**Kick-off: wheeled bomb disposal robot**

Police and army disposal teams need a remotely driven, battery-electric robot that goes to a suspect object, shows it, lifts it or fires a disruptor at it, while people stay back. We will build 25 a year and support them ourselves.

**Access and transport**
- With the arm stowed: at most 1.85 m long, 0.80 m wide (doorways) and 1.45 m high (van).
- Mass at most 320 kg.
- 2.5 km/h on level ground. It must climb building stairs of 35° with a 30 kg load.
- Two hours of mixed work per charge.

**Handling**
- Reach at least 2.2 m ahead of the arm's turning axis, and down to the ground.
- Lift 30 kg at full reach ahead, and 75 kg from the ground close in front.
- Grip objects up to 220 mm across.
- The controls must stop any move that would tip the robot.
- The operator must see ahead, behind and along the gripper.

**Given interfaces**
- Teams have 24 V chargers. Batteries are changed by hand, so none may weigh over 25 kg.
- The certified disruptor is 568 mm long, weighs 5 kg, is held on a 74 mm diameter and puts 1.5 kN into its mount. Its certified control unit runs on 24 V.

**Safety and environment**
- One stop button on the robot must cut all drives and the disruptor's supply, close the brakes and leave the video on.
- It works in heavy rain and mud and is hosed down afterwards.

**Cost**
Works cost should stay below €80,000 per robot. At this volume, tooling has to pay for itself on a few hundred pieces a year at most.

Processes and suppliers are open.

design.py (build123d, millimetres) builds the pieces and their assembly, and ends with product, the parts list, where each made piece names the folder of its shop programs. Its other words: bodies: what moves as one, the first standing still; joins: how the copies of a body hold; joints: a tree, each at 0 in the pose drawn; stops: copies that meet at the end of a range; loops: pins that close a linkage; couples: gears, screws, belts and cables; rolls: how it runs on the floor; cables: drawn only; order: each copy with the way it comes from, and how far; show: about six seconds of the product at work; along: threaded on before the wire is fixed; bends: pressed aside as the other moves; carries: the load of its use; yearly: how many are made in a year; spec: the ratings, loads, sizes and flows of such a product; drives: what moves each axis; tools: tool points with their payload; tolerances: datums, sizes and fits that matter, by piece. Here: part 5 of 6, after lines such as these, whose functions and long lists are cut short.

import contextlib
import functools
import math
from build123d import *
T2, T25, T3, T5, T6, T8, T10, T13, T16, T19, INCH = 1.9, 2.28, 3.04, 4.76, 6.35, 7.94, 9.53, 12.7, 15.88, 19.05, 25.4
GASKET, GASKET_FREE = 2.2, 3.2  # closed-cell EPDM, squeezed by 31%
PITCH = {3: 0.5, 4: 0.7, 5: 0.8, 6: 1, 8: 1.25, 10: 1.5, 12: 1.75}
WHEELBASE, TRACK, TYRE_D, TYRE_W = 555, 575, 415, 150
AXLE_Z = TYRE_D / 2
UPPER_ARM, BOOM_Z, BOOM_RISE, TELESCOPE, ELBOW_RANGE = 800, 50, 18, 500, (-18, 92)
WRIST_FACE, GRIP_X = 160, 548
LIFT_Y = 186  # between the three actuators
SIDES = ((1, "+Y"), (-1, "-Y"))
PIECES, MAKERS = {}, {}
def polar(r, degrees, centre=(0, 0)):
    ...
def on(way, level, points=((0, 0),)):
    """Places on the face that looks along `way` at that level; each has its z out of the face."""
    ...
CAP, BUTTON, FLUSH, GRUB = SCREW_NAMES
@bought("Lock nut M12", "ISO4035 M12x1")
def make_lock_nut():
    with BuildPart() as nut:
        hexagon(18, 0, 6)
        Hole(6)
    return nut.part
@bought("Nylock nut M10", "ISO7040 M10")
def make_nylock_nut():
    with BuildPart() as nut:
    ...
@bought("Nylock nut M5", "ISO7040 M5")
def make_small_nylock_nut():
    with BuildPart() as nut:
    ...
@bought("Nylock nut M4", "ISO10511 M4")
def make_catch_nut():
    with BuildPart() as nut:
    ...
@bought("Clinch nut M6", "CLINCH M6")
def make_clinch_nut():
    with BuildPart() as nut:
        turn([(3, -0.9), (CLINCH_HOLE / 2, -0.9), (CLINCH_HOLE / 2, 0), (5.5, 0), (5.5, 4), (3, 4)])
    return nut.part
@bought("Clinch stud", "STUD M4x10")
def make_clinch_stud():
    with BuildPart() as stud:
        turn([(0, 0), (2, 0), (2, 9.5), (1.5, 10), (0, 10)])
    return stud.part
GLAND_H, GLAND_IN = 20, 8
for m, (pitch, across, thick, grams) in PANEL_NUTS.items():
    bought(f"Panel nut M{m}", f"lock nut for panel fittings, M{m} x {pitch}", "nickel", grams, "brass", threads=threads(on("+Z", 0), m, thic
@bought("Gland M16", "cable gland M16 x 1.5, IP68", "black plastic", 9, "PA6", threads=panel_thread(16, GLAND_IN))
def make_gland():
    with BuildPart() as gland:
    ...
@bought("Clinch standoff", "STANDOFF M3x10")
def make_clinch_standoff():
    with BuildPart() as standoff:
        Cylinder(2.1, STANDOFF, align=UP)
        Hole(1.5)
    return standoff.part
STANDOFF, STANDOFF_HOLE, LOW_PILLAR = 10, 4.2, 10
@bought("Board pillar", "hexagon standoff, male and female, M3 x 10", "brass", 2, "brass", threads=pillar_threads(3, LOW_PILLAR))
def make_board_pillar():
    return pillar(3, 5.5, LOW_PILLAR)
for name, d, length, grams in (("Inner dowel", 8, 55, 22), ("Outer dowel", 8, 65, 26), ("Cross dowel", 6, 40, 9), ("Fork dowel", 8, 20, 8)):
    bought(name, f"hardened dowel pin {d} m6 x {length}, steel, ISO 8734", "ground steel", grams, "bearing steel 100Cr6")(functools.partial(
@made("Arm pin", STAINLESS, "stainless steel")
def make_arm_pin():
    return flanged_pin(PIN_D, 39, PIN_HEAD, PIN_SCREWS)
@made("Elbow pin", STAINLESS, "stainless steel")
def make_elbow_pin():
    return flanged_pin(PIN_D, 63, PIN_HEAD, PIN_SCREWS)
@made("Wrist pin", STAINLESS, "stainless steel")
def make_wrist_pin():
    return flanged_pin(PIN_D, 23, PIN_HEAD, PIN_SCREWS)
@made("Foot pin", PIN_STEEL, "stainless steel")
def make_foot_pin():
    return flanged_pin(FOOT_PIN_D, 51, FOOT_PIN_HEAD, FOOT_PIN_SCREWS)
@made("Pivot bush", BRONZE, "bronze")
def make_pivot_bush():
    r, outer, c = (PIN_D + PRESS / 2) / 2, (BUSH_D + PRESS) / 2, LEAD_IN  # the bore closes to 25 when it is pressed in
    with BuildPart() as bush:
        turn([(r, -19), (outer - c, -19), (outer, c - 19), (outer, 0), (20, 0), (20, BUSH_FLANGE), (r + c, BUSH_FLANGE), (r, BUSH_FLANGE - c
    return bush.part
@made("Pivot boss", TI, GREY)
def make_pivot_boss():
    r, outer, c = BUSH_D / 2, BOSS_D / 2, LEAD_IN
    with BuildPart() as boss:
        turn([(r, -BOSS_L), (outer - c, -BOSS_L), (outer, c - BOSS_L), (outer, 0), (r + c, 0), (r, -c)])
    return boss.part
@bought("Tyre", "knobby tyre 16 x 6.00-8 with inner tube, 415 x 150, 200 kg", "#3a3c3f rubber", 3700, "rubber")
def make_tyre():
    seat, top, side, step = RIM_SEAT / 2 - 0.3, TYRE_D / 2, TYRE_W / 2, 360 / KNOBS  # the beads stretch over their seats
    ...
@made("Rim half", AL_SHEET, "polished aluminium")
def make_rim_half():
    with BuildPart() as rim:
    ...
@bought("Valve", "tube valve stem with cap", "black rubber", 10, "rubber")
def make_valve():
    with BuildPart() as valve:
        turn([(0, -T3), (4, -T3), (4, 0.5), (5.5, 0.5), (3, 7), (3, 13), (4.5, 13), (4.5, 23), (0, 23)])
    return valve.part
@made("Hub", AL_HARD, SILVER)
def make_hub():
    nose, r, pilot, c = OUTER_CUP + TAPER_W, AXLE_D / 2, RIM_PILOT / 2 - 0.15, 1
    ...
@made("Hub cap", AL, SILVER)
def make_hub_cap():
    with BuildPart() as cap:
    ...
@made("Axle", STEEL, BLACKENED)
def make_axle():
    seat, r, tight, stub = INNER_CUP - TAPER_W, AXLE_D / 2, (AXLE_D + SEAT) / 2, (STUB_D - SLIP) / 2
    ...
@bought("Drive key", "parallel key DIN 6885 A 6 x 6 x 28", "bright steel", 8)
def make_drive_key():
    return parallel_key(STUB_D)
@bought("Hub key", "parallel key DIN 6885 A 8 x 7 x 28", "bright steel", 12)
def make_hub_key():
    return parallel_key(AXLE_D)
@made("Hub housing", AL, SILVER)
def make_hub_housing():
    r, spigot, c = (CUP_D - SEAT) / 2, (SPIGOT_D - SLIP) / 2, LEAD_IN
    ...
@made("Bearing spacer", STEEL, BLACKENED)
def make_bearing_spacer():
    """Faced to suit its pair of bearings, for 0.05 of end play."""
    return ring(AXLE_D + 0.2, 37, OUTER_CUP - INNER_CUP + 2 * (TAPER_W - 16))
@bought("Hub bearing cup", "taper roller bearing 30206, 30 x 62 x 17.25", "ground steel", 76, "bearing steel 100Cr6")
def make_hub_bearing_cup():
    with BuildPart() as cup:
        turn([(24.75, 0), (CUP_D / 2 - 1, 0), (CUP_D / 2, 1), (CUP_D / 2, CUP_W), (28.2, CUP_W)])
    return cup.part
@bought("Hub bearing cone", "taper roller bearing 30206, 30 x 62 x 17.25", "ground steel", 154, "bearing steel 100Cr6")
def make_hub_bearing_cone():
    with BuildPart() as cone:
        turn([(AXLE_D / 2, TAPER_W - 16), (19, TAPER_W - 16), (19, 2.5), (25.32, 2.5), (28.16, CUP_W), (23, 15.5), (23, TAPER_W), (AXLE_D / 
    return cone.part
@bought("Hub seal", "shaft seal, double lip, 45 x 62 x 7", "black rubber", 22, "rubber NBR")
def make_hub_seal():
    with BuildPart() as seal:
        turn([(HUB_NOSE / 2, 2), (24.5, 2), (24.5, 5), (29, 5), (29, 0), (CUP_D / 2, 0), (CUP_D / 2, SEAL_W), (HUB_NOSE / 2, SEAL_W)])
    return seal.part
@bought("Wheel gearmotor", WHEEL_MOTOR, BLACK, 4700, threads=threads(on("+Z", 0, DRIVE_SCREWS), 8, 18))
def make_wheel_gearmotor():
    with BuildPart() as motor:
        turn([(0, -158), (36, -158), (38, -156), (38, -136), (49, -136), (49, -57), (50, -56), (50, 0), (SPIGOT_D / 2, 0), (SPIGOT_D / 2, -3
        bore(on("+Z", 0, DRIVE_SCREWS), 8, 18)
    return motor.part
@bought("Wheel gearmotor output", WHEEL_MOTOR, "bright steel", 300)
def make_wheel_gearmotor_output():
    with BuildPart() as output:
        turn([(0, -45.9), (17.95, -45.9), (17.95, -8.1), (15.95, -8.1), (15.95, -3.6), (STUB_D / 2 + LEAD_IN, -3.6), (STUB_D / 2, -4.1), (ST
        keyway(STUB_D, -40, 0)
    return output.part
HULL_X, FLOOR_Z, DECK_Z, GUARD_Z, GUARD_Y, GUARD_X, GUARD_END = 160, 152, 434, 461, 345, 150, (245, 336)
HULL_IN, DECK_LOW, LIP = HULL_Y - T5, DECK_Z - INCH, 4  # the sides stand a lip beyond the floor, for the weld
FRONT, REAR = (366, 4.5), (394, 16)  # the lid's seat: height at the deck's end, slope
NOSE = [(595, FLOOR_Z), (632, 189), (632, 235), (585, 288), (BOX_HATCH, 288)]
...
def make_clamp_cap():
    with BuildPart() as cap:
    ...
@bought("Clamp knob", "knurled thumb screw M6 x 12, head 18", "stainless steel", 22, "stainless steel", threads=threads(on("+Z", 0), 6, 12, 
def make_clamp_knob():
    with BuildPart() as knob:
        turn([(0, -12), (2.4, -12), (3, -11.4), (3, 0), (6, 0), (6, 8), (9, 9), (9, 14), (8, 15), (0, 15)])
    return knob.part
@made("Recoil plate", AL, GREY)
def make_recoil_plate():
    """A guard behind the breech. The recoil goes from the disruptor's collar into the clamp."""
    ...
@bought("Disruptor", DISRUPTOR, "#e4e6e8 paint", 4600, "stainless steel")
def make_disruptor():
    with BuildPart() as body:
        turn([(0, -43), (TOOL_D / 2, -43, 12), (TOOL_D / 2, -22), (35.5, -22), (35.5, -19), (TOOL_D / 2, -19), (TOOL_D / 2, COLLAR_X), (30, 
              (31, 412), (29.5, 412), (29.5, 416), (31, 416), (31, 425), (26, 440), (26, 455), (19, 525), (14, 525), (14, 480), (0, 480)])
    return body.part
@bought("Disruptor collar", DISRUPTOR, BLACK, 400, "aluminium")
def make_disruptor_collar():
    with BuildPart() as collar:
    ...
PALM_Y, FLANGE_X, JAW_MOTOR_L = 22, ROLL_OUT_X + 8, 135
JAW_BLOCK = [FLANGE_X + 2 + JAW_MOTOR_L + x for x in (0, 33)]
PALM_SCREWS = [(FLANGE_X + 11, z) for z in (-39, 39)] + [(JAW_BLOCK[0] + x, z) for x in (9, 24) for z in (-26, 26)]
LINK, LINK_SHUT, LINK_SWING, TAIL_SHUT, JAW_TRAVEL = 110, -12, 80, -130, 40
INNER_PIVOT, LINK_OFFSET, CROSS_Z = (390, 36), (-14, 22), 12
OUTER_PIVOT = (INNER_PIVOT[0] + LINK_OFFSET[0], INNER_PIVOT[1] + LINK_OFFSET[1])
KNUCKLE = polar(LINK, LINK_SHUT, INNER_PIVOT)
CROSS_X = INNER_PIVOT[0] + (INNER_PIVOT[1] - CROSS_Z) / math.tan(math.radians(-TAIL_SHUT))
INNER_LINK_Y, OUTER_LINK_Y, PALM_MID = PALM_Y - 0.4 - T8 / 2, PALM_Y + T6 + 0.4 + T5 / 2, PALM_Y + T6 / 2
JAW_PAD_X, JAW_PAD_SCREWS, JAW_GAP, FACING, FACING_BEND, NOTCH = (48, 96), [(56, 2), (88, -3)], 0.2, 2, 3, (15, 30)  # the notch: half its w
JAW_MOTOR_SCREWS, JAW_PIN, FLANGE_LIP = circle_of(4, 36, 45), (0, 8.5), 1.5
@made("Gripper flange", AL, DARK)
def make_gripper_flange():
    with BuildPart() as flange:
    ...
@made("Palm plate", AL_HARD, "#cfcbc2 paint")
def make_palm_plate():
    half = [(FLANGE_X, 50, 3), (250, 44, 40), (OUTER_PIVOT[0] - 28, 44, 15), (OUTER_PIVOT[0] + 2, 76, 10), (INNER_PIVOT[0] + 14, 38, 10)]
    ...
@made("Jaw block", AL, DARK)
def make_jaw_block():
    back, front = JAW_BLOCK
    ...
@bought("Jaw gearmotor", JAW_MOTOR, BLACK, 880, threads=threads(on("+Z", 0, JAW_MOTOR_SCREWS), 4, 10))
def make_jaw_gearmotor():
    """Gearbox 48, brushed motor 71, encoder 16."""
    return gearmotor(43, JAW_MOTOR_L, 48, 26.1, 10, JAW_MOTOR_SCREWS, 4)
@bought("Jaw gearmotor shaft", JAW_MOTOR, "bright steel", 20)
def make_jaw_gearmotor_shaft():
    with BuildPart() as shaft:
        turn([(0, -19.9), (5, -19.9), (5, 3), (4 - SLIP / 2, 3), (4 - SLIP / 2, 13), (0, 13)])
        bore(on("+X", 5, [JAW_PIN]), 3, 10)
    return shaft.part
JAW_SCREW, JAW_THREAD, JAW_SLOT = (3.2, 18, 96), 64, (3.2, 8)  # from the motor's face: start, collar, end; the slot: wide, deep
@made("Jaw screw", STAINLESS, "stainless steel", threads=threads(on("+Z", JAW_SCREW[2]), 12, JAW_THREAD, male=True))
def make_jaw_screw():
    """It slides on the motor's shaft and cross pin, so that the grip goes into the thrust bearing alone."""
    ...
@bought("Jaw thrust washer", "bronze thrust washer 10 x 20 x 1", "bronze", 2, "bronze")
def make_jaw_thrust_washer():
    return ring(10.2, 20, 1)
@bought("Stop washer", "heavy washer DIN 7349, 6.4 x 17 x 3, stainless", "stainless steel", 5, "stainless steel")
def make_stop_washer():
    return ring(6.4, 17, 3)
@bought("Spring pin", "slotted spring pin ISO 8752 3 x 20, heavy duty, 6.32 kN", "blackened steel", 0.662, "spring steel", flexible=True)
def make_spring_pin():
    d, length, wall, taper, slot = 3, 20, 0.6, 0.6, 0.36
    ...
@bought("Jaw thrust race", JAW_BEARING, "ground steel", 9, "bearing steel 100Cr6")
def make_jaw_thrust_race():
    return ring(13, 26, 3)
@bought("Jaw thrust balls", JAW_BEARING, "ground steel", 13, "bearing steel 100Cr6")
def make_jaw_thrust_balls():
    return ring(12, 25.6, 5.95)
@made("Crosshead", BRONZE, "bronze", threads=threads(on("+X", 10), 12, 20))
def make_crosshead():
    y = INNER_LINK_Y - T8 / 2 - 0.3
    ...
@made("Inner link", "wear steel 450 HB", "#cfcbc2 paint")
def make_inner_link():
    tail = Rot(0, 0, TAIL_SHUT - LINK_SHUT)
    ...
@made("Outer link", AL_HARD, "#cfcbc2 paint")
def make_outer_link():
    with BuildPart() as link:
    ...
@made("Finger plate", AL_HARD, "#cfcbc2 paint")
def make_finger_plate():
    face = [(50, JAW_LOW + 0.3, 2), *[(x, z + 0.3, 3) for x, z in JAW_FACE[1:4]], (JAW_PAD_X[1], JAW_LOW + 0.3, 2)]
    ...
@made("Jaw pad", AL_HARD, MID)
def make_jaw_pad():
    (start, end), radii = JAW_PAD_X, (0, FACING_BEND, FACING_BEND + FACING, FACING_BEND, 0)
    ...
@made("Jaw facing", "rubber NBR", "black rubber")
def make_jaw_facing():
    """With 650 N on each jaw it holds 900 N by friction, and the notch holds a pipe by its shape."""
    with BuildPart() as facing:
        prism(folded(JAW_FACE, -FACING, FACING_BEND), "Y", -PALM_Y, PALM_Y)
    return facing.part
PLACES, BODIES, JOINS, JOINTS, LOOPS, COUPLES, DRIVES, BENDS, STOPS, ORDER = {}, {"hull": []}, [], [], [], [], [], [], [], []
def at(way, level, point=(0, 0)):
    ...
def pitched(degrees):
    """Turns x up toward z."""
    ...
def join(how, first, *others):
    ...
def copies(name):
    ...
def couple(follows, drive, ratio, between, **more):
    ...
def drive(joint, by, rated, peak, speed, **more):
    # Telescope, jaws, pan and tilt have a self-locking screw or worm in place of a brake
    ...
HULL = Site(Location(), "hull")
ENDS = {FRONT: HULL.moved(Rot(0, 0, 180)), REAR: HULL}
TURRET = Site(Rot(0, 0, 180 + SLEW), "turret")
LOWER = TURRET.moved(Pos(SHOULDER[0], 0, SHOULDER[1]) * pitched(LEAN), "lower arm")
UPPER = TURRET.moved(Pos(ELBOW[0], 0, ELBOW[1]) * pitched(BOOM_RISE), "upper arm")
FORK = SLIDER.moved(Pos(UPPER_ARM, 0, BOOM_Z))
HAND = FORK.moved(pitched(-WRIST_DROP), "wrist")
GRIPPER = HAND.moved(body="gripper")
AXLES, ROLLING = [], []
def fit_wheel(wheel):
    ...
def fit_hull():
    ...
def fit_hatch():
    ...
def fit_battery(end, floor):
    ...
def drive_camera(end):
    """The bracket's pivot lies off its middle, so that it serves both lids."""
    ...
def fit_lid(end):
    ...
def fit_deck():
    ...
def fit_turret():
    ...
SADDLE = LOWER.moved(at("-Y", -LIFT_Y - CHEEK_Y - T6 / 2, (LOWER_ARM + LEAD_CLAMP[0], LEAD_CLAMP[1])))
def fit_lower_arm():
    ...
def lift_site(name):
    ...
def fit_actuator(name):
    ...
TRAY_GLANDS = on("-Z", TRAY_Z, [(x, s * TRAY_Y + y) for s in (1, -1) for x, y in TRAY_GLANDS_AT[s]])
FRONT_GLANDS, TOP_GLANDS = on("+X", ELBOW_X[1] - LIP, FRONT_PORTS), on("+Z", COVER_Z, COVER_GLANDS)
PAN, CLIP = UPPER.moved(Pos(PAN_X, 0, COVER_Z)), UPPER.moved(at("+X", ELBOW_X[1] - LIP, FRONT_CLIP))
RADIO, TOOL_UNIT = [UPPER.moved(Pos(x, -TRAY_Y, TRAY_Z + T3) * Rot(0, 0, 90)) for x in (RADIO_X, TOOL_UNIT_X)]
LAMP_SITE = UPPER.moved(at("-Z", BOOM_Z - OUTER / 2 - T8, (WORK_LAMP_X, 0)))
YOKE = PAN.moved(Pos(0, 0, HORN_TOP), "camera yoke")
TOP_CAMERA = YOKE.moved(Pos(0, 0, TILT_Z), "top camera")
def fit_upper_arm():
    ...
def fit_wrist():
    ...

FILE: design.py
def fit_gripper(slip_rotor):
    flange = GRIPPER.put("Gripper flange", way="+X", travel=40)
    GRIPPER.sunk_screws(4, 12, on("+X", FLANGE_X, ROLL_OUT_SCREWS))
    join("press", GRIPPER.put("Rotor sleeve", at("+X", ROLL_OUT_X), "+X", 20), flange, slip_rotor)
    screw, head = GRIPPER.moved(at("+X", JAW_BLOCK[0]), "jaw screw"), GRIPPER.moved(Pos(CROSS_X, 0, 0), "crosshead")
    with GRIPPER.group("gripper", "+X", 40):
        GRIPPER.put("Jaw block")
        with GRIPPER.group("jaw drive", "-X", 110):
            motor = screw.unit([("Jaw gearmotor", Location(), "gripper"), ("Jaw gearmotor shaft",)], None, 0)
            screw.put("Jaw thrust washer", Pos(0, 0, 2), "+Z", 20)
            join("press", motor[1], screw.put("Spring pin", at("+X", 10, JAW_PIN), "+X", 25))
            spindle = screw.put("Jaw screw", way="+Z", travel=20)
            screw.unit([("Jaw thrust balls", Pos(0, 0, JAW_SCREW[1])), ("Jaw thrust race", Pos(0, 0, JAW_SCREW[1] + 6), "gripper")], "+Z", 100)
        GRIPPER.sunk_screws(4, 35, on("+X", JAW_BLOCK[1], JAW_MOTOR_SCREWS))
        nut = head.put("Crosshead", way="+X", travel=80)
        STOPS.append({"joint": "jaws", "at": JAW_TRAVEL, "between": [nut, screw.put("Stop washer", Pos(0, 0, JAW_SCREW[2]), "+Z", 20)]})
        screw.screws(CAP, 6, 12, on("+Z", JAW_SCREW[2] + 3))
        join("press", nut, *head.each("Cross dowel", on("+Y", -20, [(0, -CROSS_Z), (0, CROSS_Z)]), 50))
        halves = [(word, GRIPPER.moved(Rot(turn_by, 0, 0))) for word, turn_by in (("upper", 0), ("lower", 180))]
        inner = {word: half.moved(Pos(INNER_PIVOT[0], 0, INNER_PIVOT[1]) * pitched(LINK_SHUT), f"{word} inner link") for word, half in halves}
        plates = {word: [site.put("Inner link", Pos(0, s * INNER_LINK_Y, 0), way, 30) for s, way in SIDES] for word, site in inner.items()}
        for s, way in SIDES:
            GRIPPER.put("Palm plate", Pos(0, s * PALM_MID, 0), way, 30)
            GRIPPER.screws(BUTTON, 5, 12, on(way, s * (PALM_Y + T6), PALM_SCREWS[2:]))
        for word, half in halves:
            finger = half.moved(Pos(KNUCKLE[0], 0, KNUCKLE[1]), f"{word} finger")
            outer = half.moved(Pos(OUTER_PIVOT[0], 0, OUTER_PIVOT[1]) * pitched(LINK_SHUT), f"{word} outer link")
            with finger.group(finger.body, "+Z", 80):
                join("glue", finger.put("Jaw pad"), finger.put("Jaw facing", way="-Z", travel=20))
                for s, way in SIDES:
                    finger.put("Finger plate", Pos(0, s * PALM_MID, 0), way, 30)
                    finger.screws(BUTTON, 4, 12, on(way, s * (PALM_Y + T6), JAW_PAD_SCREWS))
            pins = inner[word].each("Inner dowel", on("+Y", -27.5, [(0, 0), (LINK, 0)]), 70)
            links = [outer.put("Outer link", Pos(0, s * OUTER_LINK_Y, 0), way, 30) for s, way in SIDES]
            outer_pins = outer.each("Outer dowel", on("+Y", -32.5, [(0, 0), (LINK, 0)]), 80)
            for plate, link in zip(plates[word], links):
                join("press", plate, *pins)
                join("press", link, *outer_pins)
            half.joint(inner[word].body, inner[word].body, (INNER_PIVOT[0], 0, INNER_PIVOT[1]), "-Y", (0, LINK_SWING))
            half.joint(outer.body, outer.body, (OUTER_PIVOT[0], 0, OUTER_PIVOT[1]), "-Y", (0, LINK_SWING))
            inner[word].joint(finger.body, finger.body, (LINK, 0, 0), "+Y", (0, LINK_SWING))
            outer.loop(outer.body, finger.body, (LINK, 0, 0))
            half.loop(inner[word].body, head.body, (CROSS_X, 0, CROSS_Z), type="slot", along=half.moved(pitched(TAIL_SHUT)).vector("+X"))
    for s, way in SIDES:
        GRIPPER.screws(BUTTON, 5, 12, on(way, s * (PALM_Y + T6), PALM_SCREWS[:2]))
    GRIPPER.joint("jaws", head.body, (CROSS_X, 0, 0), "+X", (0, JAW_TRAVEL), "slide")
    GRIPPER.joint(screw.body, screw.body, (JAW_BLOCK[0] - 10, 0, 0), "+X")
    couple(screw.body, "jaws", -360 / PITCH[12], (spindle, nut))
    drive("jaws", motor, 5500, 7000, 3.4)


def fit_tool():
    HAND.put("Tool rail", way="-Y", travel=60)
    HAND.screws(CAP, 8, 40, on("-Y", RAIL_Y[0], RAIL_SCREWS), 20)
    HAND.put("Recoil plate", way="-Y", travel=120)
    HAND.screws(CAP, 6, 16, on("-X", -45 - T6, STOP_PLATE_SCREWS))
    clamp = HAND.moved(Pos(CLAMP_X + CLAMP_L / 2, TOOL_Y, TOOL_Z))
    cradle = clamp.put("Clamp cradle", way="-Y")
    clamp.screws(CAP, 8, 70, on("+X", CLAMP_L / 2, CRADLE_SCREWS), 40)
    axis = at("+X", 0, (TOOL_Y, TOOL_Z))
    body = HAND.unit([("Disruptor", axis), ("Disruptor collar", axis)], "+Z", 140)[0]
    join("clamp", body, cradle, clamp.put("Clamp cap", way="+Z"))
    clamp.sunk_screws(6, 40, on("+Z", 38, CLAMP_SCREWS))
    clamp.put("Clamp knob", Pos(0, 0, TOOL_D / 2 + 12), "+Z", 14)


def fit_ballast():
    for k in range(BALLAST_PLATES):
        HULL.put("Ballast plate", Pos(k * BALLAST[2], 0, 0), "+X")
    HULL.screws(CAP, 6, 70, on("+X", NOSE[1][0] + BALLAST_PLATES * BALLAST[2], BALLAST_SCREWS))


HULL_FLOOR = fit_hull()
fit_deck()
for bay_end in ENDS:
    fit_battery(bay_end, HULL_FLOOR)
    fit_lid(bay_end)
fit_hatch()
for axle_site in AXLES:
    fit_wheel(axle_site)
fit_turret()
fit_lower_arm()
LIFT_MOTORS = {name: fit_actuator(name) for name in ("middle", "left", "right")}
drive("shoulder", LIFT_MOTORS["left"], 2100, 2800, 6)  # the left and right motors together, kept in step by their encoders
drive("elbow", LIFT_MOTORS["middle"], 1000, 1330, 8, **{"with": "shoulder"})
fit_upper_arm()
fit_gripper(fit_wrist())
fit_tool()
fit_ballast()


# ---------------------------------------------------------------- cables where covers hide them
# Each gland holds one cable, which is threaded through before its plugs are crimped on.
CABLES, PLUG_H, GREY_SHEATH, RED_SHEATH = [], 5, "#a9acae rubber", "red rubber"
LANES = {"minus": (-13, 296), "plus": (38, 295), "control": (27, 297), -1: (-13, 284), 1: (-3, 284), "charge": (6, 284), "camera": (15, 284), "stop": (26, 284)}  # in the ducts: y, z
RING_IN, RING_OUT = DECK_LOW, RING_Z + RING_H - 6  # where the cables twist as the turret slews
COIL_X, COIL_TURNS, COIL_R = (385, 575), 26, 22  # 182 long when closed, and 3.8 times that with the telescope out
SPIRAL_Z, SPIRAL_TURNS, SPIRAL_R = (44, 12), 2, 62  # round the pan servo; it opens to 81 and closes to 50 at the ends of the pan


def cable(d, route, bend=3.2, finish="black rubber"):
    """A cable along corners (site, x, y, z), each rounded to `bend` diameters, or to a radius that follows them."""
    points = [Vector(*site.point(*p[:3])) for site, *p in route]
    runs = [(b - a).normalized() for a, b in zip(points, points[1:])]
    through = [(route[0][0], points[0], runs[0])]
    for (site, *p), corner, a, b in zip(route[1:], points[1:], runs, runs[1:]):
        cut = (p[3] if len(p) > 3 else bend * d) * math.tan(math.radians(a.get_angle(b)) / 2)
        through += [(site, corner - a * cut, a), (site, corner + b * cut, b)] if cut > 0.5 else [(site, corner, b)]
    through.append((route[-1][0], points[-1], runs[-1]))
    CABLES.append({"d": d, "finish": finish, "through": [[site.body, [round(v, 2) for v in p], [round(v, 4) for v in way]] for site, p, way in through]})


def leads(site, *points):
    """A red and a black lead, one above the other."""
    for off, finish in ((0.8, RED_SHEATH), (-0.8, "black rubber")):
        cable(1.5, [(site, x, y, z + off) for x, y, z in points], 4, finish)


def via(site, *points):
    return [(site, *p) for p in points]


def along(site, spot, *heights):
    """Corners on the axis of a gland or socket."""
    return via(site.moved(spot), *[(0, 0, h) for h in heights])


def plug(board, port, *rises):
    """Down into a plug on a board."""
    return via(board, *[(*port, h) for h in (*rises, PLUG_H)])


def tail(board, port, signals):
    """A cable's thin cores leave it at its plug, for a plug of their own."""
    run = Vector(*signals) - Vector(*port)
    start, rise = Vector(*port) - run.normalized() * 3.5, 24 + run.length / 4
    cable(2, plug(board, (start.X, start.Y), rise)[::-1] + plug(board, signals, rise), 3)


def coil(site, axis, start, hand):
    """The corners of a coiled length along x, six to a turn; the last lies further out, to lead out."""
    count, (first, last) = 6 * COIL_TURNS - 1, COIL_X
    corner = [Vector(first + (last - first) * k / count, *polar(COIL_R / math.cos(math.pi / 6), start + 60 * k * hand, axis)) for k in range(count + 1)]
    corner[-1] += (corner[-1] - corner[-2]) * 0.6
    return via(site, *corner)


def spiral(start):
    """Loose turns from the camera's yoke down to the elbow cover."""
    count, (top, low) = 6 * SPIRAL_TURNS, SPIRAL_Z
    yoke = PAN.moved(body=YOKE.body)
    return [(yoke if k < count / 2 else PAN, *polar(SPIRAL_R / math.cos(math.pi / 6), start - 60 * k), top + (low - top) * k / (count - 1), SPIRAL_R - 2) for k in range(count)]


def duct_run(section, lane):
    """From a battery bay through the wall's slot."""
    return via(section, (HULL_X + 20, *LANES[lane]))


def service_loop(rise, top, down, board, port):
    """Up in the hull and down again to a board on the hatch, so that the hatch can lie on the ground with all its plugs in."""
    above = board.point(*port, 0)[:2]
    slant = via(HULL, (*down, 272), (*above, 226)) if math.dist(down, above) > 1 else []
    return via(HULL, rise, (*rise[:2], top), (*down, top)) + slant + plug(board, port)


def lid_loop(section, y, lane):
    """Down and up again between wall and battery, so that the lid can be laid aside."""
    return via(section, (263, y, 185), (264, LANES[lane][0], 185), (264, *LANES[lane])) + duct_run(section, lane)


FRONT_DRIVER, MIDDLE_DRIVER, REAR_DRIVER, POWER = [HULL.moved(place * Pos(0, 0, FLOOR_Z + LOW_PILLAR + BOARD_T)) for place in HULL_BOARDS]
CONTROL = HULL.moved(WALL_BOARD * Pos(0, 0, STANDOFF - T3 + BOARD_T))
TURRET_DRIVER = TURRET.moved(TURRET_BOARD * Pos(0, 0, PLATE_Z + LOW_PILLAR + BOARD_T))
ELBOW_DRIVER = UPPER.moved(ELBOW_BOARD * Pos(0, 0, LOW_PILLAR + BOARD_T))
WRIST_DRIVER = HAND.moved(WRIST_BOARD * Pos(0, 0, STANDOFF - T2 + BOARD_T))
VIDEO = TURRET.moved(VIDEO_AT)
COIL_END, COIL_END_Z = UPPER.moved(COIL_BLOCK), FRONT_PORTS[0][1] - COIL_BLOCK.position.Z

def wire_supply():
    front, rear, clamp_y, stud = ENDS[FRONT], ENDS[REAR], BATTERY_POSTS[0][1] - 26, HULL_X - T3 - 60

    def from_clamp(section, s, lane, x=326, z=324):
        y, low = LANES[lane]
        return via(section, (x, s * clamp_y, z), (x, y, z), (279, y, z), (257, y, low)) + duct_run(section, lane)

    cable(8, from_clamp(front, 1, "plus") + via(HULL, (-90, -38, 296), (60, -13, 296)) + from_clamp(rear, -1, "minus")[::-1])
    cable(8, from_clamp(rear, 1, "plus") + via(HULL, (stud, 38, 295), (stud, CONTACTOR_AT[0] - 12, CONTACTOR_AT[1] - 4)), finish=RED_SHEATH)
    cable(8, from_clamp(front, -1, "minus") + via(HULL, (-70, 13, 296)) + service_loop((14, 44, 296), 372, (71, 22), POWER, POWER_MINUS))
    cable(8, via(HULL, (stud, CONTACTOR_AT[0] + 12, CONTACTOR_AT[1] - 4), (stud, CONTACTOR_AT[0] + 12, 300)) + service_loop((32, 62, 300), 392, (84, 90), POWER, POWER_PLUS), finish=RED_SHEATH)
    cable(3, from_clamp(rear, 1, "control", 300, 334) + service_loop((118, 27, 297), 340, (137, 92), POWER, (POWER_SIGNALS[3][0] - 4, POWER_SIGNALS[3][1])), finish=RED_SHEATH)
    cable(4, via(HULL, (140, CONTACTOR_AT[0], CONTACTOR_AT[1] - 23), (140, CONTACTOR_AT[0], 312)) + service_loop((140, 82, 312), 398, (112, 92), POWER, POWER_SIGNALS[3]), 3)
    cable(4, plug(CONTROL, CONTROL_PORTS[0], 26)[::-1] + via(HULL, (-122, -28, 318)) + service_loop((44, -26, 318), 348, (104, 6), POWER, POWER_SIGNALS[0]))
    # The drivers' feeds pass between the middle motors, and come out with the hatch
    cable(8, plug(POWER, POWER_FEEDS[0], 44)[::-1] + via(HULL, (58, 0, 206), (86, -36, 202), (86, -88, 202)) + plug(REAR_DRIVER, DRIVER_PORTS[0], 46))
    cable(8, plug(POWER, POWER_FEEDS[1], 62)[::-1] + via(HULL, (48, -6, 222), (-36, -6, 222)) + plug(FRONT_DRIVER, DRIVER_PORTS[0], 58))
    cable(8, plug(POWER, POWER_FEEDS[2], 88)[::-1] + via(HULL, (50, 6, 236), (-76, 6, 236)) + plug(MIDDLE_DRIVER, DRIVER_PORTS[0], 68))
    socket, gap = NOSE[-1][1] - 18, BATTERY[1] / 2 + 15
    cable(4, via(rear, (CHARGE_AT[0], 3, socket), (CHARGE_AT[0], 3, 252), (475, 3, 252), (475, gap + 7, 244), (322, gap + 7, 244), (322, gap + 7, 326), (322, clamp_y + 52, 326)), finish=RED_SHEATH)
    cable(4, via(rear, (CHARGE_AT[0], -3, socket), (CHARGE_AT[0], -3, 252), (475, -3, 252), (475, -gap, 244), (256, -gap, 244), (256, LANES["charge"][0], 244), (258, *LANES["charge"]))
          + duct_run(rear, "charge") + from_clamp(front, -1, "charge", 304, 330)[::-1])


def wire_signals():
    for driver in (FRONT_DRIVER, MIDDLE_DRIVER, REAR_DRIVER, TURRET_DRIVER, ELBOW_DRIVER, WRIST_DRIVER):
        for port, signals in zip(DRIVER_PORTS, (DRIVER_BUS[0], *DRIVER_SENSORS)):
            if port != DRIVER_PORTS[1] or driver not in (FRONT_DRIVER, REAR_DRIVER):
                tail(driver, port, signals)
    tail(ELBOW_DRIVER, DRIVER_ON, DRIVER_BUS[1])
    for port, signals in zip((*POWER_FEEDS[:3], POWER_FEEDS[4]), (*POWER_BUS, POWER_SIGNALS[2])):
        tail(POWER, port, signals)
    cable(4, plug(TURRET_DRIVER, DRIVER_SPARE, 50)[::-1] + via(VIDEO, (0, -34, 62), (0, -34, 26)))
    cable(3, along(UPPER, Pos(*AERIAL_AT, COVER_Z), -8, -30) + via(RADIO, (21, -34, 42), (21, -34, 26)))
    cable(3, along(UPPER, Pos(*ARMING_AT, COVER_Z), -22) + via(TOOL_UNIT, (TRAY_Y + ARMING_AT[1], TOOL_UNIT_X - ARMING_AT[0], 26)))
    cable(4, via(TOOL_UNIT, (26, -32, 26), (26, -32, 48)) + via(RADIO, (26, 32, 48), (26, 32, 26)))
    # The tool control unit's only supply is RUN
    cable(4, via(TOOL_UNIT, (26, 20, 26), (26, 20, 87)) + via(UPPER, (135, 20, 104), (DRIVER_X - DRIVER_TOOL[0], TRAY_Y - DRIVER_TOOL[1], 104)) + plug(ELBOW_DRIVER, DRIVER_TOOL), 3, RED_SHEATH)
    # From the left coil's junction block: supply and bus to the elbow driver, and a twin coaxial lead with the head and side cameras' video to the radio
    cable(7, via(COIL_END, (JUNCTION_X[0], 0, COIL_END_Z)) + via(ELBOW_DRIVER, (*DRIVER_ON, 10)))
    cable(4, via(COIL_END, (sum(JUNCTION_X) / 2, 0, JUNCTION_Z[1]), (sum(JUNCTION_X) / 2, 0, JUNCTION_Z[1] + 20)) + via(UPPER, (268, 90, 104), (RADIO_X + 30, 40, 104), (RADIO_X + 4, 10, 104)) + via(RADIO, (28, -4, 87), (28, -4, 26)), 3, GREY_SHEATH)
    (inner, lane), (outer, _) = TUBE_SWITCHES
    top, (x, y) = BOOM_Z + OUTER / 2 + 4, DRIVER_SENSORS[2]
    cable(3, via(UPPER, (inner + 22, lane, top), (inner + 60, lane, top), (inner + 90, 62, top - 2), (110, 62, 94)) + plug(ELBOW_DRIVER, (x + 8, y), 56))
    cable(4, via(UPPER, (outer - 22, lane, top), (outer - 50, lane, top), (385, FRONT_PORTS[3][0], top)) + along(UPPER, FRONT_GLANDS[3], 45, -22)
          + via(UPPER, (275, 58, 94)) + plug(ELBOW_DRIVER, (x - 7, y), 64))


def wire_camera(camera, length):
    """Each lamp is switched by the camera module beside it."""
    face = length / 2 + BEZEL
    for s in (1, -1):
        y = s * (LAMP_Y - 4)
        leads(camera, (face - 16, y, 0), (face - 60, y, 0), (face - 60, 11 * s, 9), (face - 50, 11 * s, 9))


def wire_bay(end):
    section, sign = ENDS[end], 1 if end == REAR else -1
    driver, lid_site = REAR_DRIVER if end == REAR else FRONT_DRIVER, section.moved(lid_frame(end))
    wheel_loops = [((12, -3, 284), 385, (63, -67)), ((26, -13, 284), 362, (63, -45))] if end == REAR else [((-96, 3, 284), 362, (-63, -89)), ((-50, 13, 284), 385, (-80, -92))]
    for s, port, loop in zip((1, -1), DRIVER_PORTS[2:], wheel_loops):
        way = via(section, (WHEELBASE - 27, s * 24, AXLE_Z + 27), (501, s * 24, 261), (501, s * 152, 261), (271, s * 152, 256), (271, *LANES[s]))
        cable(7, way + duct_run(section, s) + service_loop(*loop, driver, port))
    camera, (gland_x, gland_y) = drive_camera(end)[1], LID_GLAND[end]
    top = GASKET + T25 + BRACKET_PIVOT[1]
    outside = via(camera, (PLUG_X, CAM_W / 2 + 16, 0)) + (via(camera, (PLUG_X, -gland_y, 0)) if end == REAR else []) + via(lid_site, (gland_x, gland_y, top), (gland_x, gland_y, -28))
    cable(5, via(camera, (PLUG_X, CAM_W / 2 - GLAND_IN, 0), (PLUG_X, 0, 0), (CAM_LONG / 2 + BEZEL - 50, 0, 0)), finish=GREY_SHEATH)
    wire_camera(camera, CAM_LONG)
    ring_way = via(section, (0, *LANES["camera"]), (0, LANES["camera"][0], RING_IN)) + via(TURRET, (16 * sign, 6, RING_OUT), (16 * sign, 6, 540 - 4 * sign), (-100, 70 + 12 * sign, 548))
    cable(5, outside + lid_loop(section, gland_y, "camera") + ring_way + via(VIDEO, (10, 12 * sign, 50), (10, 12 * sign, 26)), finish=GREY_SHEATH)
    if end == REAR:
        cable(5, via(lid_site, (*STOP_AT, GASKET + T25 + SHROUD_H - 42), (*STOP_AT, -19)) + via(section, (263, 84, 362)) + lid_loop(section, 84, "stop")
              + service_loop((84, 26, 284), 338, (131, 52), POWER, POWER_SIGNALS[1]))


def wire_hull():
    for s, port, loop in zip((1, -1), DRIVER_PORTS[2:], (((-115, 78, 272), 350, (-63, 67)), ((-115, 37, 262), 340, (-63, 37)))):
        cable(7, via(HULL, (-27, s * 24, AXLE_Z + 27), (-50, s * 22, AXLE_Z + 50)) + service_loop(*loop, MIDDLE_DRIVER, port))
    cable(6, via(HULL.moved(Pos(*PINION_AT, DECK_LOW - 176)), (0, 40, 0), (0, 66, 0)) + via(HULL, (40, 14, 268)) + service_loop((-18, 92, 270), 360, (-63, 97), MIDDLE_DRIVER, DRIVER_PORTS[1]))
    cable(9, service_loop((-8, 86, 282), 398, (52, 92), POWER, POWER_FEEDS[4])[::-1] + via(HULL, (-18, 0, 282), (-18, 0, RING_IN))
          + via(TURRET, (0, -18, RING_OUT), (0, -18, 540), (-60, -23, 575)) + plug(TURRET_DRIVER, DRIVER_PORTS[0], 72))
    cable(5, plug(CONTROL, CONTROL_PORTS[1], 30)[::-1] + via(HULL, (-100, 0, 372), (-30, -20, 372), (-16, -18, RING_IN)) + via(TURRET, (-18, -10, RING_OUT), (-18, -10, 535), (-100, 40, 552))
          + via(VIDEO, (24, -30, 55), (24, -30, 26)), finish=GREY_SHEATH)


def wire_turret():
    for name, socket, port in zip(("left", "middle", "right"), FOOT_GLANDS[::2], DRIVER_PORTS[1:]):
        case, _, k = lift_site(name)
        s = -k or -1
        side, motor, ((upper, z), (lower, _)) = s * ((BARREL if k else WIDE_BARREL) + 4), s * 25, SWITCHES[::-1]
        cable(6.5, via(case, (120, motor, MOTOR_Z), (120, s * 70, MOTOR_Z), (105, s * 70, -45)) + along(TURRET, socket, 60, 16))
        cable(6.5, along(TURRET, socket, -GLAND_IN, -36) + via(TURRET, (-50, socket.position.Y * 0.6 - 30, 560)) + plug(TURRET_DRIVER, port, 56))
        cable(3, via(case, (upper - 22, side, z), (340, side, 4), (142, side, 4), (142, side + s, MOTOR_Z), (142, motor, MOTOR_Z)), 3)
        cable(3, via(case, (lower - 16, side, z + 6), (lower - 16, side + s, MOTOR_Z), (lower - 16, motor, MOTOR_Z)), 3)
    for gland, end in ((FOOT_GLANDS[1], plug(TURRET_DRIVER, DRIVER_KEY, 48)), (FOOT_GLANDS[3], via(VIDEO, (-20, -30, 70), (-20, -30, 26)))):
        y = gland.position.Y
        cable(5, via(TURRET, (WEB_X[1] - 22, y, WEB_FITTING[1]), (105, y, WEB_FITTING[1])) + along(TURRET, gland, 30, -30) + via(TURRET, (-50, y / 2, 545)) + end)


def wire_arm():
    left, right = LIFT_Y - BEAM[0] / 2 - 12, -LIFT_Y - BEAM[0] / 2 - 12
    start, end = SHORT_CHAIN[0], SHORT_CHAIN[0] + SHORT_CHAIN[1] * CHAIN_LINK
    branch = (-120, 60, 590)
    # The elbow's slack lies in loops under the trays, and is drawn out through the floor's windows
    cable(9, service_loop((2, 74, 294), 380, (62, 80), POWER, POWER_FEEDS[3])[::-1] + via(HULL, (16, 4, 294), (16, 4, RING_IN)) + via(TURRET, (0, 20, RING_OUT), (0, 20, 540), (-120, 14, 590), (-120, 112, 590))
          + along(TURRET, ARM_GLANDS[0], -60, 62) + via(TURRET, (-110, 135, 680)) + via(LOWER, (310, left - 14, 44), (start - 50, left - 2, 52), (start - 22, left, CHAIN_Z), (end + 34, left, CHAIN_Z), (end + 40, 84, CHAIN_Z - 10))
          + via(UPPER, (36, 72, -58), (190, 68, -58), (190, 130, -58)) + along(UPPER, TRAY_GLANDS[0], 68, -62) + plug(ELBOW_DRIVER, DRIVER_PORTS[0], 60))
    cable(3, via(TURRET, branch, (-168, 30, 580)) + plug(TURRET_DRIVER, DRIVER_BUS[1], 50))  # the bus joins the boom's cable here
    for gland, off, finish, last in ((ARM_GLANDS[1], 3, "black rubber", via(UPPER, (24, -90, -58), (190, -90, -58), (190, -130, -56)) + along(UPPER, TRAY_GLANDS[1], 62, -50) + via(RADIO, (-10, 30, 50), (-10, 30, 26))),
                                     (ARM_GLANDS[2], -3, GREY_SHEATH, via(UPPER, (30, -76, -50), (30, -72, -8), (100, -68, -8), (104, -66, -88), (332, -52, -96))
                                      + via(CLIP, (42, 0, 3), (-18, 0, 3), (-36, 0, 36), (-67, 0, 34)) + along(UPPER, link_ports()[0], 110, 16))):
        y = gland.position.Y
        cable(5, via(VIDEO, (-20, 5 * off, 26), (-20, 5 * off, 86 + off)) + via(TURRET, (-110, y, 586 + off)) + along(TURRET, gland, -45, 50) + via(TURRET, (-90, y - 20, 660 - 4 * off))
              + via(LOWER, (192 - off, -150, 42), (192 - off, right - 4, 42), (192 - off, right - 4, CHAIN_Z + off), (LONG_CHAIN[0], right, CHAIN_Z + off), (end, right, CHAIN_Z + off))
              + via(SADDLE, (-30, off, 4), (38 + off, off, 4)) + via(LOWER, (660 + off, right - 12, 36 - off), (580, right - 12, 30 - off), (580, -96 - 3 * off, 30 - off)) + last, finish=finish)
    for spot, off in zip(link_ports(), (-4, 4)):  # the link box's sockets lead to the radio
        x, z = LINK_WAY
        cable(4, along(UPPER, spot, -GLAND_IN) + via(UPPER, (x + off, spot.position.Y, z + off), (x + off, -105 + 2 * off, z + off)) + via(RADIO, (2 * off - 8, 43, 18 + off)), 3, GREY_SHEATH)
    cable(5, along(LAMP_SITE, WORK_LAMP_PORT[0], 16, 74) + along(UPPER, FRONT_GLANDS[2], 46, -24) + via(RADIO, (14.5, -43, 13)), finish=GREY_SHEATH)  # the work lamp, on the radio's switched 12 V
    cable(6, via(UPPER, (REAR_WALL + T6 + 175, REACH_MOTOR_Y, BOOM_Z), (110, REACH_MOTOR_Y, BOOM_Z), (145, REACH_MOTOR_Y + 6, BOOM_Z + 22)) + plug(ELBOW_DRIVER, DRIVER_PORTS[3], 44))
    cable(4, via(PAN, (30, 0, 4), (95, 0, 4), (120, 50, 44)) + along(UPPER, TOP_GLANDS[1], 44, -24) + plug(ELBOW_DRIVER, DRIVER_PORTS[1], 36))
    cable(4, via(YOKE, (-30, YOKE_Y + 28, TILT_Z), (-62, YOKE_Y + 28, TILT_Z), (-48, 66, -4)) + spiral(60) + via(PAN, (68, 70, 12), (68, 70, 50))
          + along(UPPER, TOP_GLANDS[0], 50, -24) + plug(ELBOW_DRIVER, DRIVER_PORTS[2], 36))
    wire_camera(TOP_CAMERA, CAM_SHORT)
    cable(5, via(TOP_CAMERA, (CAM_SHORT / 2 + BEZEL - 50, -6, 0)) + along(TOP_CAMERA, at("-Y", -CAM_W / 2), -24, 45) + via(YOKE, (48, -66, -4)) + spiral(240)
          + via(PAN, (-60, -70, 12), (-45, -115, 52)) + along(UPPER, TOP_GLANDS[2], 52, -40) + via(RADIO, (12, 10, 58), (12, 10, 26)))
    junction = EAR[0][0] - JUNCTION_X[0]
    for s, port, first, last in ((1, FRONT_GLANDS[0], via(COIL_END, (JUNCTION_X[1], 0, COIL_END_Z)), plug(WRIST_DRIVER, DRIVER_PORTS[0], 44)),
                                 (-1, FRONT_GLANDS[1], via(TOOL_UNIT, (-26, -30, 26), (-26, -30, 56)) + via(UPPER, (255, -122, 62)) + along(UPPER, FRONT_GLANDS[1], -22),
                                  via(HAND, (30, -66, 50)) + via(HAND.moved(POST_BLOCK), (JUNCTION_X[0], 2, 154)))):
        ear_site = FORK.moved(Pos(0, s * (FORK_Y + T10), 0))
        cable(7, first + along(UPPER, port, 30) + via(UPPER, (COIL_X[0] - 2, s * 112, 58)) + coil(UPPER, (s * 86, 36), 90 + 30 * s, s) + via(UPPER, (600, s * 112, 110)) + along(ear_site, ear_glands(s)[0], 75, junction), 3)
        cable(6, along(ear_site, ear_glands(s)[1], junction, 45) + via(FORK, (-255, s * 70, 140), (-255, s * 30, 90), (-70, s * 30, 125)) + along(HAND, WRIST_GLANDS[s < 0], 50, -26) + last)


def wire_wrist():
    left_ear = FORK.moved(Pos(0, FORK_Y + T10, 0))
    cable(6, along(left_ear, ear_socket(12)[0], -23, 70) + via(HAND, (30, 92, 126), (67, 66, 119), (72, -24, 117), (65, -74, 119), (30, -93, 143), (-15, -91, 174), (-62, -74, 188), (-110, -56, 186))
          + via(HAND, (-195, -58, 128)) + along(HAND, at("-X", HEAD_END, HEAD_GLAND), 70, -40) + via(HAND, (-20, -8, HEAD_LENS), (HEAD_X[1] - 50, 0, HEAD_LENS)), 3)
    x, z = SIGHT_WAY
    for (y, _), lane in zip(SIGHT_EYES, (x + 0.9, x - 0.9)):
        leads(left_ear, (JUNCTION_X[0], 12, 160), (lane - 14, 12, 160), (lane - 14, 12, z - 0.6), (lane, 12, z - 0.6), (lane, EAR_W + y, z - 0.6), (SIGHT_X[1] - 16, EAR_W + y, z - 4))
    for y, z in HEAD_LAMPS:
        s = math.copysign(1, y)
        leads(HAND, (HEAD_X[1] - 16, 45 * s, z), (20, 45 * s, z), (18, 26 * s, z), (-8, 26 * s, z), (-8, 9 * s, z), (HEAD_X[1] - 50, 9 * s, z))
    cable(5, via(HAND, (0, -60, 31), (0, -60, 52)) + plug(WRIST_DRIVER, DRIVER_PORTS[1], 40))
    (y, z), cap = ROLL_MOTOR_AT, ROLL_BACK - ROLL_MOTOR_L + 14
    cable(4, via(HAND, (cap, y - 17, z), (cap, -54, z), (52, -54, z)) + plug(WRIST_DRIVER, DRIVER_PORTS[2], 60))
    cable(4, via(HAND, (ROLL_BACK - 36, 0, 0), (52, 0, 0), (60, -20, 40)) + plug(WRIST_DRIVER, DRIVER_PORTS[3], 36))
    cable(4, via(GRIPPER, (WRIST_FACE - 30, 0, 0), (JAW_BLOCK[0] - JAW_MOTOR_L, 0, 0)))
    starts = [along(HAND, spot, -12, -24) for spot in panel_spots([*POSTS, 0])] + [along(HAND, at("+Y", WRIST_Y, SIDE_POST), -12, -26) + via(HAND, (94, 50, 58))]
    for k, start in enumerate(starts):
        cable(2, start + via(HAND.moved(POST_BLOCK), (-50, 22, 176 - 3 * k), (-62, 8, 176 - 4 * k)))
    for spot, off in zip(panel_spots(POSTS[:2]), (0, 3)):  # the disruptor's leads
        cable(2, along(HAND, spot, 20, 29 + off) + via(HAND, (156, -72, 102 + off), (140, -104, 76 + off), (80, -104, 46 + off), (70, -142, 46 + off), (-16, -146, 48 + off), (-30, *polar(TOOL_D / 2, 50 + 2 * off, (TOOL_Y, TOOL_Z)))))


wire_supply()
for bay_end in ENDS:
    wire_bay(bay_end)
wire_hull()
wire_turret()
wire_arm()
wire_wrist()
wire_signals()

if __name__ == "__main__":
    assembly = Compound(children=[
        *copies("Hull floor"),  # Hull floor
        *copies("Clinch nut M6"),  # Clinch nut M6
        *copies("Front wall"),  # Front wall
        *copies("Clinch standoff"),  # Clinch standoff
        *copies("Battery stop"),  # Battery stop
        *copies("Front nose"),  # Front nose
        *copies("Cowl"),  # Cowl
        *copies("Front sill"),  # Front sill
        *copies("Nose rib"),  # Nose rib
        *copies("Rear wall"),  # Rear wall
        *copies("Rear nose"),  # Rear nose
        *copies("Rear sill"),  # Rear sill
        *copies("Hull side"),  # Hull side
        *copies("Strap lug"),  # Strap lug
        *copies("Mudguard"),  # Mudguard
        *copies("Slot grommet"),  # Slot grommet
        *copies("Controller"),  # Controller
        *copies("Contactor"),  # Contactor
        *copies("Charging socket"),  # Charging socket
        *copies("Panel nut M22"),  # Panel nut M22
        *copies("Wheel gearmotor"),  # Wheel gearmotor
        *copies("Wheel gearmotor output"),  # Wheel gearmotor output
        *copies("Hub housing"),  # Hub housing
        *copies("Hub bearing cup"),  # Hub bearing cup
        *copies("Axle"),  # Axle
        *copies("Hub bearing cone"),  # Hub bearing cone
        *copies("Drive key"),  # Drive key
        *copies("Bearing spacer"),  # Bearing spacer
        *copies("Hub seal"),  # Hub seal
        *copies("Hub key"),  # Hub key
        *copies("Hub"),  # Hub
        *copies("Hub cap"),  # Hub cap
        *copies("Deck"),  # Deck
        *copies("Slew stop block"),  # Slew stop block
        *copies("Slew buffer"),  # Slew buffer
        *copies("Fork dowel"),  # Fork dowel
        *copies("Slewing ring outer"),  # Slewing ring outer
        *copies("Slewing ring inner"),  # Slewing ring inner
        *copies("Slew gear"),  # Slew gear
        *copies("Gear guard"),  # Gear guard
        *copies("Slew adapter"),  # Slew adapter
        *copies("Slew gearmotor"),  # Slew gearmotor
        *copies("Slew gearmotor shaft"),  # Slew gearmotor shaft
        *copies("Slew pinion"),  # Slew pinion
        *copies("Battery cradle"),  # Battery cradle
        *copies("Battery"),  # Battery
        *copies("Fused clamp"),  # Fused clamp
        *copies("Isolator clamp"),  # Isolator clamp
        *copies("Battery strap"),  # Battery strap
        *copies("Strap pad"),  # Strap pad
        *copies("Front lid"),  # Front lid
        *copies("Clinch stud"),  # Clinch stud
        *copies("Latch catch"),  # Latch catch
        *copies("Nylock nut M4"),  # Nylock nut M4
        *copies("Lid gasket"),  # Lid gasket
        *copies("Camera bracket"),  # Camera bracket
        *copies("Nylock nut M5"),  # Nylock nut M5
        *copies("Gland M16"),  # Gland M16
        *copies("Panel nut M16"),  # Panel nut M16
        *copies("Lid vent"),  # Lid vent
        *copies("Drive camera tube"),  # Drive camera tube
        *copies("Camera plate"),  # Camera plate
        *copies("Flange socket"),  # Flange socket
        *copies("Camera bezel"),  # Camera bezel
        *copies("Camera module"),  # Camera module
        *copies("Lamp"),  # Lamp
        *copies("Camera back"),  # Camera back
        *copies("Handle"),  # Handle
        *copies("Latch"),  # Latch
        *copies("Rear lid"),  # Rear lid
        *copies("Lead grommet"),  # Lead grommet
        *copies("Stop shroud"),  # Stop shroud
        *copies("Stop button"),  # Stop button
        *copies("Belly hatch"),  # Belly hatch
        *copies("Hatch gasket"),  # Hatch gasket
        *copies("Drain valve"),  # Drain valve
        *copies("Board pillar"),  # Board pillar
        *copies("Heat sink"),  # Heat sink
        *copies("Gap pad"),  # Gap pad
        *copies("Motor driver"),  # Motor driver
        *copies("Power board"),  # Power board
        *copies("Tyre"),  # Tyre
        *copies("Rim half"),  # Rim half
        *copies("Valve"),  # Valve
        *copies("Ring spacer"),  # Ring spacer
        *copies("Turret plate"),  # Turret plate
        *copies("Slew dog"),  # Slew dog
        *copies("Turret skirt"),  # Turret skirt
        *copies("Turret web"),  # Turret web
        *copies("Web knee"),  # Web knee
        *copies("Foot lug"),  # Foot lug
        *copies("Shoulder pad"),  # Shoulder pad
        *copies("Shoulder lug"),  # Shoulder lug
        *copies("Turret side"),  # Turret side
        *copies("Pivot bush"),  # Pivot bush
        *copies("Main switch"),  # Main switch
        *copies("Tether socket"),  # Tether socket
        *copies("Video encoder"),  # Video encoder
        *copies("Turret sill"),  # Turret sill
        *copies("Turret cover"),  # Turret cover
        *copies("Connector"),  # Connector
        *copies("Arm brace"),  # Arm brace
        *copies("Left beam"),  # Left beam
        *copies("Shoulder cheek"),  # Shoulder cheek
        *copies("Elbow cheek"),  # Elbow cheek
        *copies("Elbow dog"),  # Elbow dog
        *copies("Right beam"),  # Right beam
        *copies("Short cable chain"),  # Short cable chain
        *copies("Long cable chain"),  # Long cable chain
        *copies("Brace sleeve"),  # Brace sleeve
        *copies("Nylock nut M10"),  # Nylock nut M10
        *copies("Lead clamp"),  # Lead clamp
        *copies("Arm pin"),  # Arm pin
        *copies("Bearing block"),  # Bearing block
        *copies("Thrust shim"),  # Thrust shim
        *copies("Thrust pair outer"),  # Thrust pair outer
        *copies("Thrust pair inner"),  # Thrust pair inner
        *copies("Bearing retainer"),  # Bearing retainer
        *copies("Buffer ring"),  # Buffer ring
        *copies("Ball screw"),  # Ball screw
        *copies("Ball nut"),  # Ball nut
        *copies("Drive gear"),  # Drive gear
        *copies("Lock nut M12"),  # Lock nut M12
        *copies("Elbow gearmotor"),  # Elbow gearmotor
        *copies("Elbow gearmotor shaft"),  # Elbow gearmotor shaft
        *copies("Piston magnet"),  # Piston magnet
        *copies("Piston"),  # Piston
        *copies("Rod"),  # Rod
        *copies("Wide barrel"),  # Wide barrel
        *copies("Actuator foot"),  # Actuator foot
        *copies("Foot bush"),  # Foot bush
        *copies("Wide barrel cap"),  # Wide barrel cap
        *copies("Rod guide"),  # Rod guide
        *copies("Rod eye"),  # Rod eye
        *copies("End switch"),  # End switch
        *copies("Barrel guard"),  # Barrel guard
        *copies("Foot pin"),  # Foot pin
        *copies("Lift gearmotor"),  # Lift gearmotor
        *copies("Lift gearmotor shaft"),  # Lift gearmotor shaft
        *copies("Barrel"),  # Barrel
        *copies("Barrel cap"),  # Barrel cap
        *copies("Outer tube"),  # Outer tube
        *copies("Rear bulkhead"),  # Rear bulkhead
        *copies("Front bulkhead"),  # Front bulkhead
        *copies("Lug plate"),  # Lug plate
        *copies("Mouth collar"),  # Mouth collar
        *copies("Rod lug"),  # Rod lug
        *copies("Driver tray"),  # Driver tray
        *copies("Radio tray"),  # Radio tray
        *copies("Box floor"),  # Box floor
        *copies("Gear floor"),  # Gear floor
        *copies("Lamp foot"),  # Lamp foot
        *copies("Left box cheek"),  # Left box cheek
        *copies("Pivot boss"),  # Pivot boss
        *copies("Boss gusset"),  # Boss gusset
        *copies("Nose gusset"),  # Nose gusset
        *copies("Elbow stop"),  # Elbow stop
        *copies("Right box cheek"),  # Right box cheek
        *copies("Link gusset"),  # Link gusset
        *copies("Inner tube"),  # Inner tube
        *copies("Nut plate"),  # Nut plate
        *copies("Fork flange"),  # Fork flange
        *copies("Slide pad"),  # Slide pad
        *copies("Stroke magnet"),  # Stroke magnet
        *copies("Lead screw"),  # Lead screw
        *copies("Lead nut"),  # Lead nut
        *copies("Lead buffer"),  # Lead buffer
        *copies("Lead stop"),  # Lead stop
        *copies("Screw housing"),  # Screw housing
        *copies("Screw seal"),  # Screw seal
        *copies("Front pad"),  # Front pad
        *copies("Tube wiper"),  # Tube wiper
        *copies("Wiper cap"),  # Wiper cap
        *copies("Telescope gearmotor"),  # Telescope gearmotor
        *copies("Telescope gearmotor shaft"),  # Telescope gearmotor shaft
        *copies("Screw gear"),  # Screw gear
        *copies("Junction block"),  # Junction block
        *copies("Radio"),  # Radio
        *copies("Tool control unit"),  # Tool control unit
        *copies("Side hatch"),  # Side hatch
        *copies("Link box"),  # Link box
        *copies("Work lamp"),  # Work lamp
        *copies("Plug boot"),  # Plug boot
        *copies("Socket cap"),  # Socket cap
        *copies("Front hatch"),  # Front hatch
        *copies("Cable clip"),  # Cable clip
        *copies("Elbow cover"),  # Elbow cover
        *copies("Elbow gasket"),  # Elbow gasket
        *copies("Servo"),  # Servo
        *copies("Servo output"),  # Servo output
        *copies("Camera yoke"),  # Camera yoke
        *copies("Top camera tube"),  # Top camera tube
        *copies("Aerial"),  # Aerial
        *copies("Panel nut M8"),  # Panel nut M8
        *copies("Arming key"),  # Arming key
        *copies("Elbow pin"),  # Elbow pin
        *copies("Fork back"),  # Fork back
        *copies("Drive cheek"),  # Drive cheek
        *copies("Side guard"),  # Side guard
        *copies("Cheek seal"),  # Cheek seal
        *copies("Red post"),  # Red post
        *copies("Pitch reducer"),  # Pitch reducer
        *copies("Pitch reducer output"),  # Pitch reducer output
        *copies("Pitch reducer input"),  # Pitch reducer input
        *copies("Pitch coupling"),  # Pitch coupling
        *copies("Pitch motor cup"),  # Pitch motor cup
        *copies("Pitch gearmotor"),  # Pitch gearmotor
        *copies("Pitch gearmotor shaft"),  # Pitch gearmotor shaft
        *copies("Wrist tie"),  # Wrist tie
        *copies("Pivot cheek"),  # Pivot cheek
        *copies("Wrist bush"),  # Wrist bush
        *copies("Seam seal"),  # Seam seal
        *copies("Wrist plate"),  # Wrist plate
        *copies("Plate seal"),  # Plate seal
        *copies("Roll reducer"),  # Roll reducer
        *copies("Roll reducer output"),  # Roll reducer output
        *copies("Roll reducer input"),  # Roll reducer input
        *copies("Roll bezel"),  # Roll bezel
        *copies("Roll gear"),  # Roll gear
        *copies("Roll motor plate"),  # Roll motor plate
        *copies("Roll gearmotor"),  # Roll gearmotor
        *copies("Roll gearmotor shaft"),  # Roll gearmotor shaft
        *copies("Roll pinion"),  # Roll pinion
        *copies("Slip ring"),  # Slip ring
        *copies("Slip ring rotor"),  # Slip ring rotor
        *copies("Wrist belly"),  # Wrist belly
        *copies("Terminal cover"),  # Terminal cover
        *copies("Post guard"),  # Post guard
        *copies("Breather"),  # Breather
        *copies("Black post"),  # Black post
        *copies("Armed lamp"),  # Armed lamp
        *copies("Head face"),  # Head face
        *copies("Head back"),  # Head back
        *copies("Head floor"),  # Head floor
        *copies("Drive fork plate"),  # Drive fork plate
        *copies("Left ear"),  # Left ear
        *copies("Pivot fork plate"),  # Pivot fork plate
        *copies("Right ear"),  # Right ear
        *copies("Wrist pin"),  # Wrist pin
        *copies("Side sight"),  # Side sight
        *copies("Sight camera"),  # Sight camera
        *copies("Sight knob"),  # Sight knob
        *copies("Sight hood"),  # Sight hood
        *copies("Gripper flange"),  # Gripper flange
        *copies("Rotor sleeve"),  # Rotor sleeve
        *copies("Jaw block"),  # Jaw block
        *copies("Jaw gearmotor"),  # Jaw gearmotor
        *copies("Jaw gearmotor shaft"),  # Jaw gearmotor shaft
        *copies("Jaw thrust washer"),  # Jaw thrust washer
        *copies("Spring pin"),  # Spring pin
        *copies("Jaw screw"),  # Jaw screw
        *copies("Jaw thrust balls"),  # Jaw thrust balls
        *copies("Jaw thrust race"),  # Jaw thrust race
        *copies("Crosshead"),  # Crosshead
        *copies("Stop washer"),  # Stop washer
        *copies("Cross dowel"),  # Cross dowel
        *copies("Inner link"),  # Inner link
        *copies("Palm plate"),  # Palm plate
        *copies("Jaw pad"),  # Jaw pad
        *copies("Jaw facing"),  # Jaw facing
        *copies("Finger plate"),  # Finger plate
        *copies("Inner dowel"),  # Inner dowel
        *copies("Outer link"),  # Outer link
        *copies("Outer dowel"),  # Outer dowel
        *copies("Tool rail"),  # Tool rail
        *copies("Recoil plate"),  # Recoil plate
        *copies("Clamp cradle"),  # Clamp cradle
        *copies("Disruptor"),  # Disruptor
        *copies("Disruptor collar"),  # Disruptor collar
        *copies("Clamp cap"),  # Clamp cap
        *copies("Clamp knob"),  # Clamp knob
        *copies("Ballast plate"),  # Ballast plate
        *copies("Button screw M3x6"),  # Button screw M3x6
        *copies("Button screw M3x8"),  # Button screw M3x8
        *copies("Button screw M4x6"),  # Button screw M4x6
        *copies("Button screw M4x8"),  # Button screw M4x8
        *copies("Button screw M4x10"),  # Button screw M4x10
        *copies("Button screw M4x12"),  # Button screw M4x12
        *copies("Button screw M4x16"),  # Button screw M4x16
        *copies("Button screw M4x25"),  # Button screw M4x25
        *copies("Button screw M5x10"),  # Button screw M5x10
        *copies("Button screw M5x12"),  # Button screw M5x12
        *copies("Button screw M5x16"),  # Button screw M5x16
        *copies("Button screw M6x10"),  # Button screw M6x10
        *copies("Button screw M6x12"),  # Button screw M6x12
        *copies("Button screw M6x16"),  # Button screw M6x16
        *copies("Button screw M6x20"),  # Button screw M6x20
        *copies("Button screw M8x20"),  # Button screw M8x20
        *copies("Button screw M8x25"),  # Button screw M8x25
        *copies("Cap screw M3x6"),  # Cap screw M3x6
        *copies("Cap screw M3x14"),  # Cap screw M3x14
        *copies("Cap screw M4x8"),  # Cap screw M4x8
        *copies("Cap screw M4x10"),  # Cap screw M4x10
        *copies("Cap screw M4x12"),  # Cap screw M4x12
        *copies("Cap screw M4x16"),  # Cap screw M4x16
        *copies("Cap screw M4x25"),  # Cap screw M4x25
        *copies("Cap screw M4x30"),  # Cap screw M4x30
        *copies("Cap screw M4x35"),  # Cap screw M4x35
        *copies("Cap screw M4x50"),  # Cap screw M4x50
        *copies("Cap screw M5x8"),  # Cap screw M5x8
        *copies("Cap screw M5x16"),  # Cap screw M5x16
        *copies("Cap screw M5x30"),  # Cap screw M5x30
        *copies("Cap screw M6x12"),  # Cap screw M6x12
        *copies("Cap screw M6x16"),  # Cap screw M6x16
        *copies("Cap screw M6x25"),  # Cap screw M6x25
        *copies("Cap screw M6x30"),  # Cap screw M6x30
        *copies("Cap screw M6x40"),  # Cap screw M6x40
        *copies("Cap screw M6x70"),  # Cap screw M6x70
        *copies("Cap screw M8x16"),  # Cap screw M8x16
        *copies("Cap screw M8x30"),  # Cap screw M8x30
        *copies("Cap screw M8x40"),  # Cap screw M8x40
        *copies("Cap screw M8x70"),  # Cap screw M8x70
        *copies("Cap screw M10x20"),  # Cap screw M10x20
        *copies("Cap screw M10x35"),  # Cap screw M10x35
        *copies("Cap screw M10x40"),  # Cap screw M10x40
        *copies("Countersunk screw M4x10"),  # Countersunk screw M4x10
        *copies("Countersunk screw M4x16"),  # Countersunk screw M4x16
        *copies("Countersunk screw M8x20"),  # Countersunk screw M8x20
        *copies("Countersunk screw M10x30"),  # Countersunk screw M10x30
        *copies("Set screw M4x6"),  # Set screw M4x6
        *copies("Set screw M8x16"),  # Set screw M8x16
    ])

product = {
    "name": "Six-wheeled bomb disposal robot",
    "yearly": 25,

    "pieces": PIECES,
    "bodies": BODIES,
    "joins": JOINS,
    "joints": JOINTS,
    "loops": LOOPS,
    "couples": COUPLES,
    "stops": STOPS,
    "bends": BENDS,
    "drives": DRIVES,
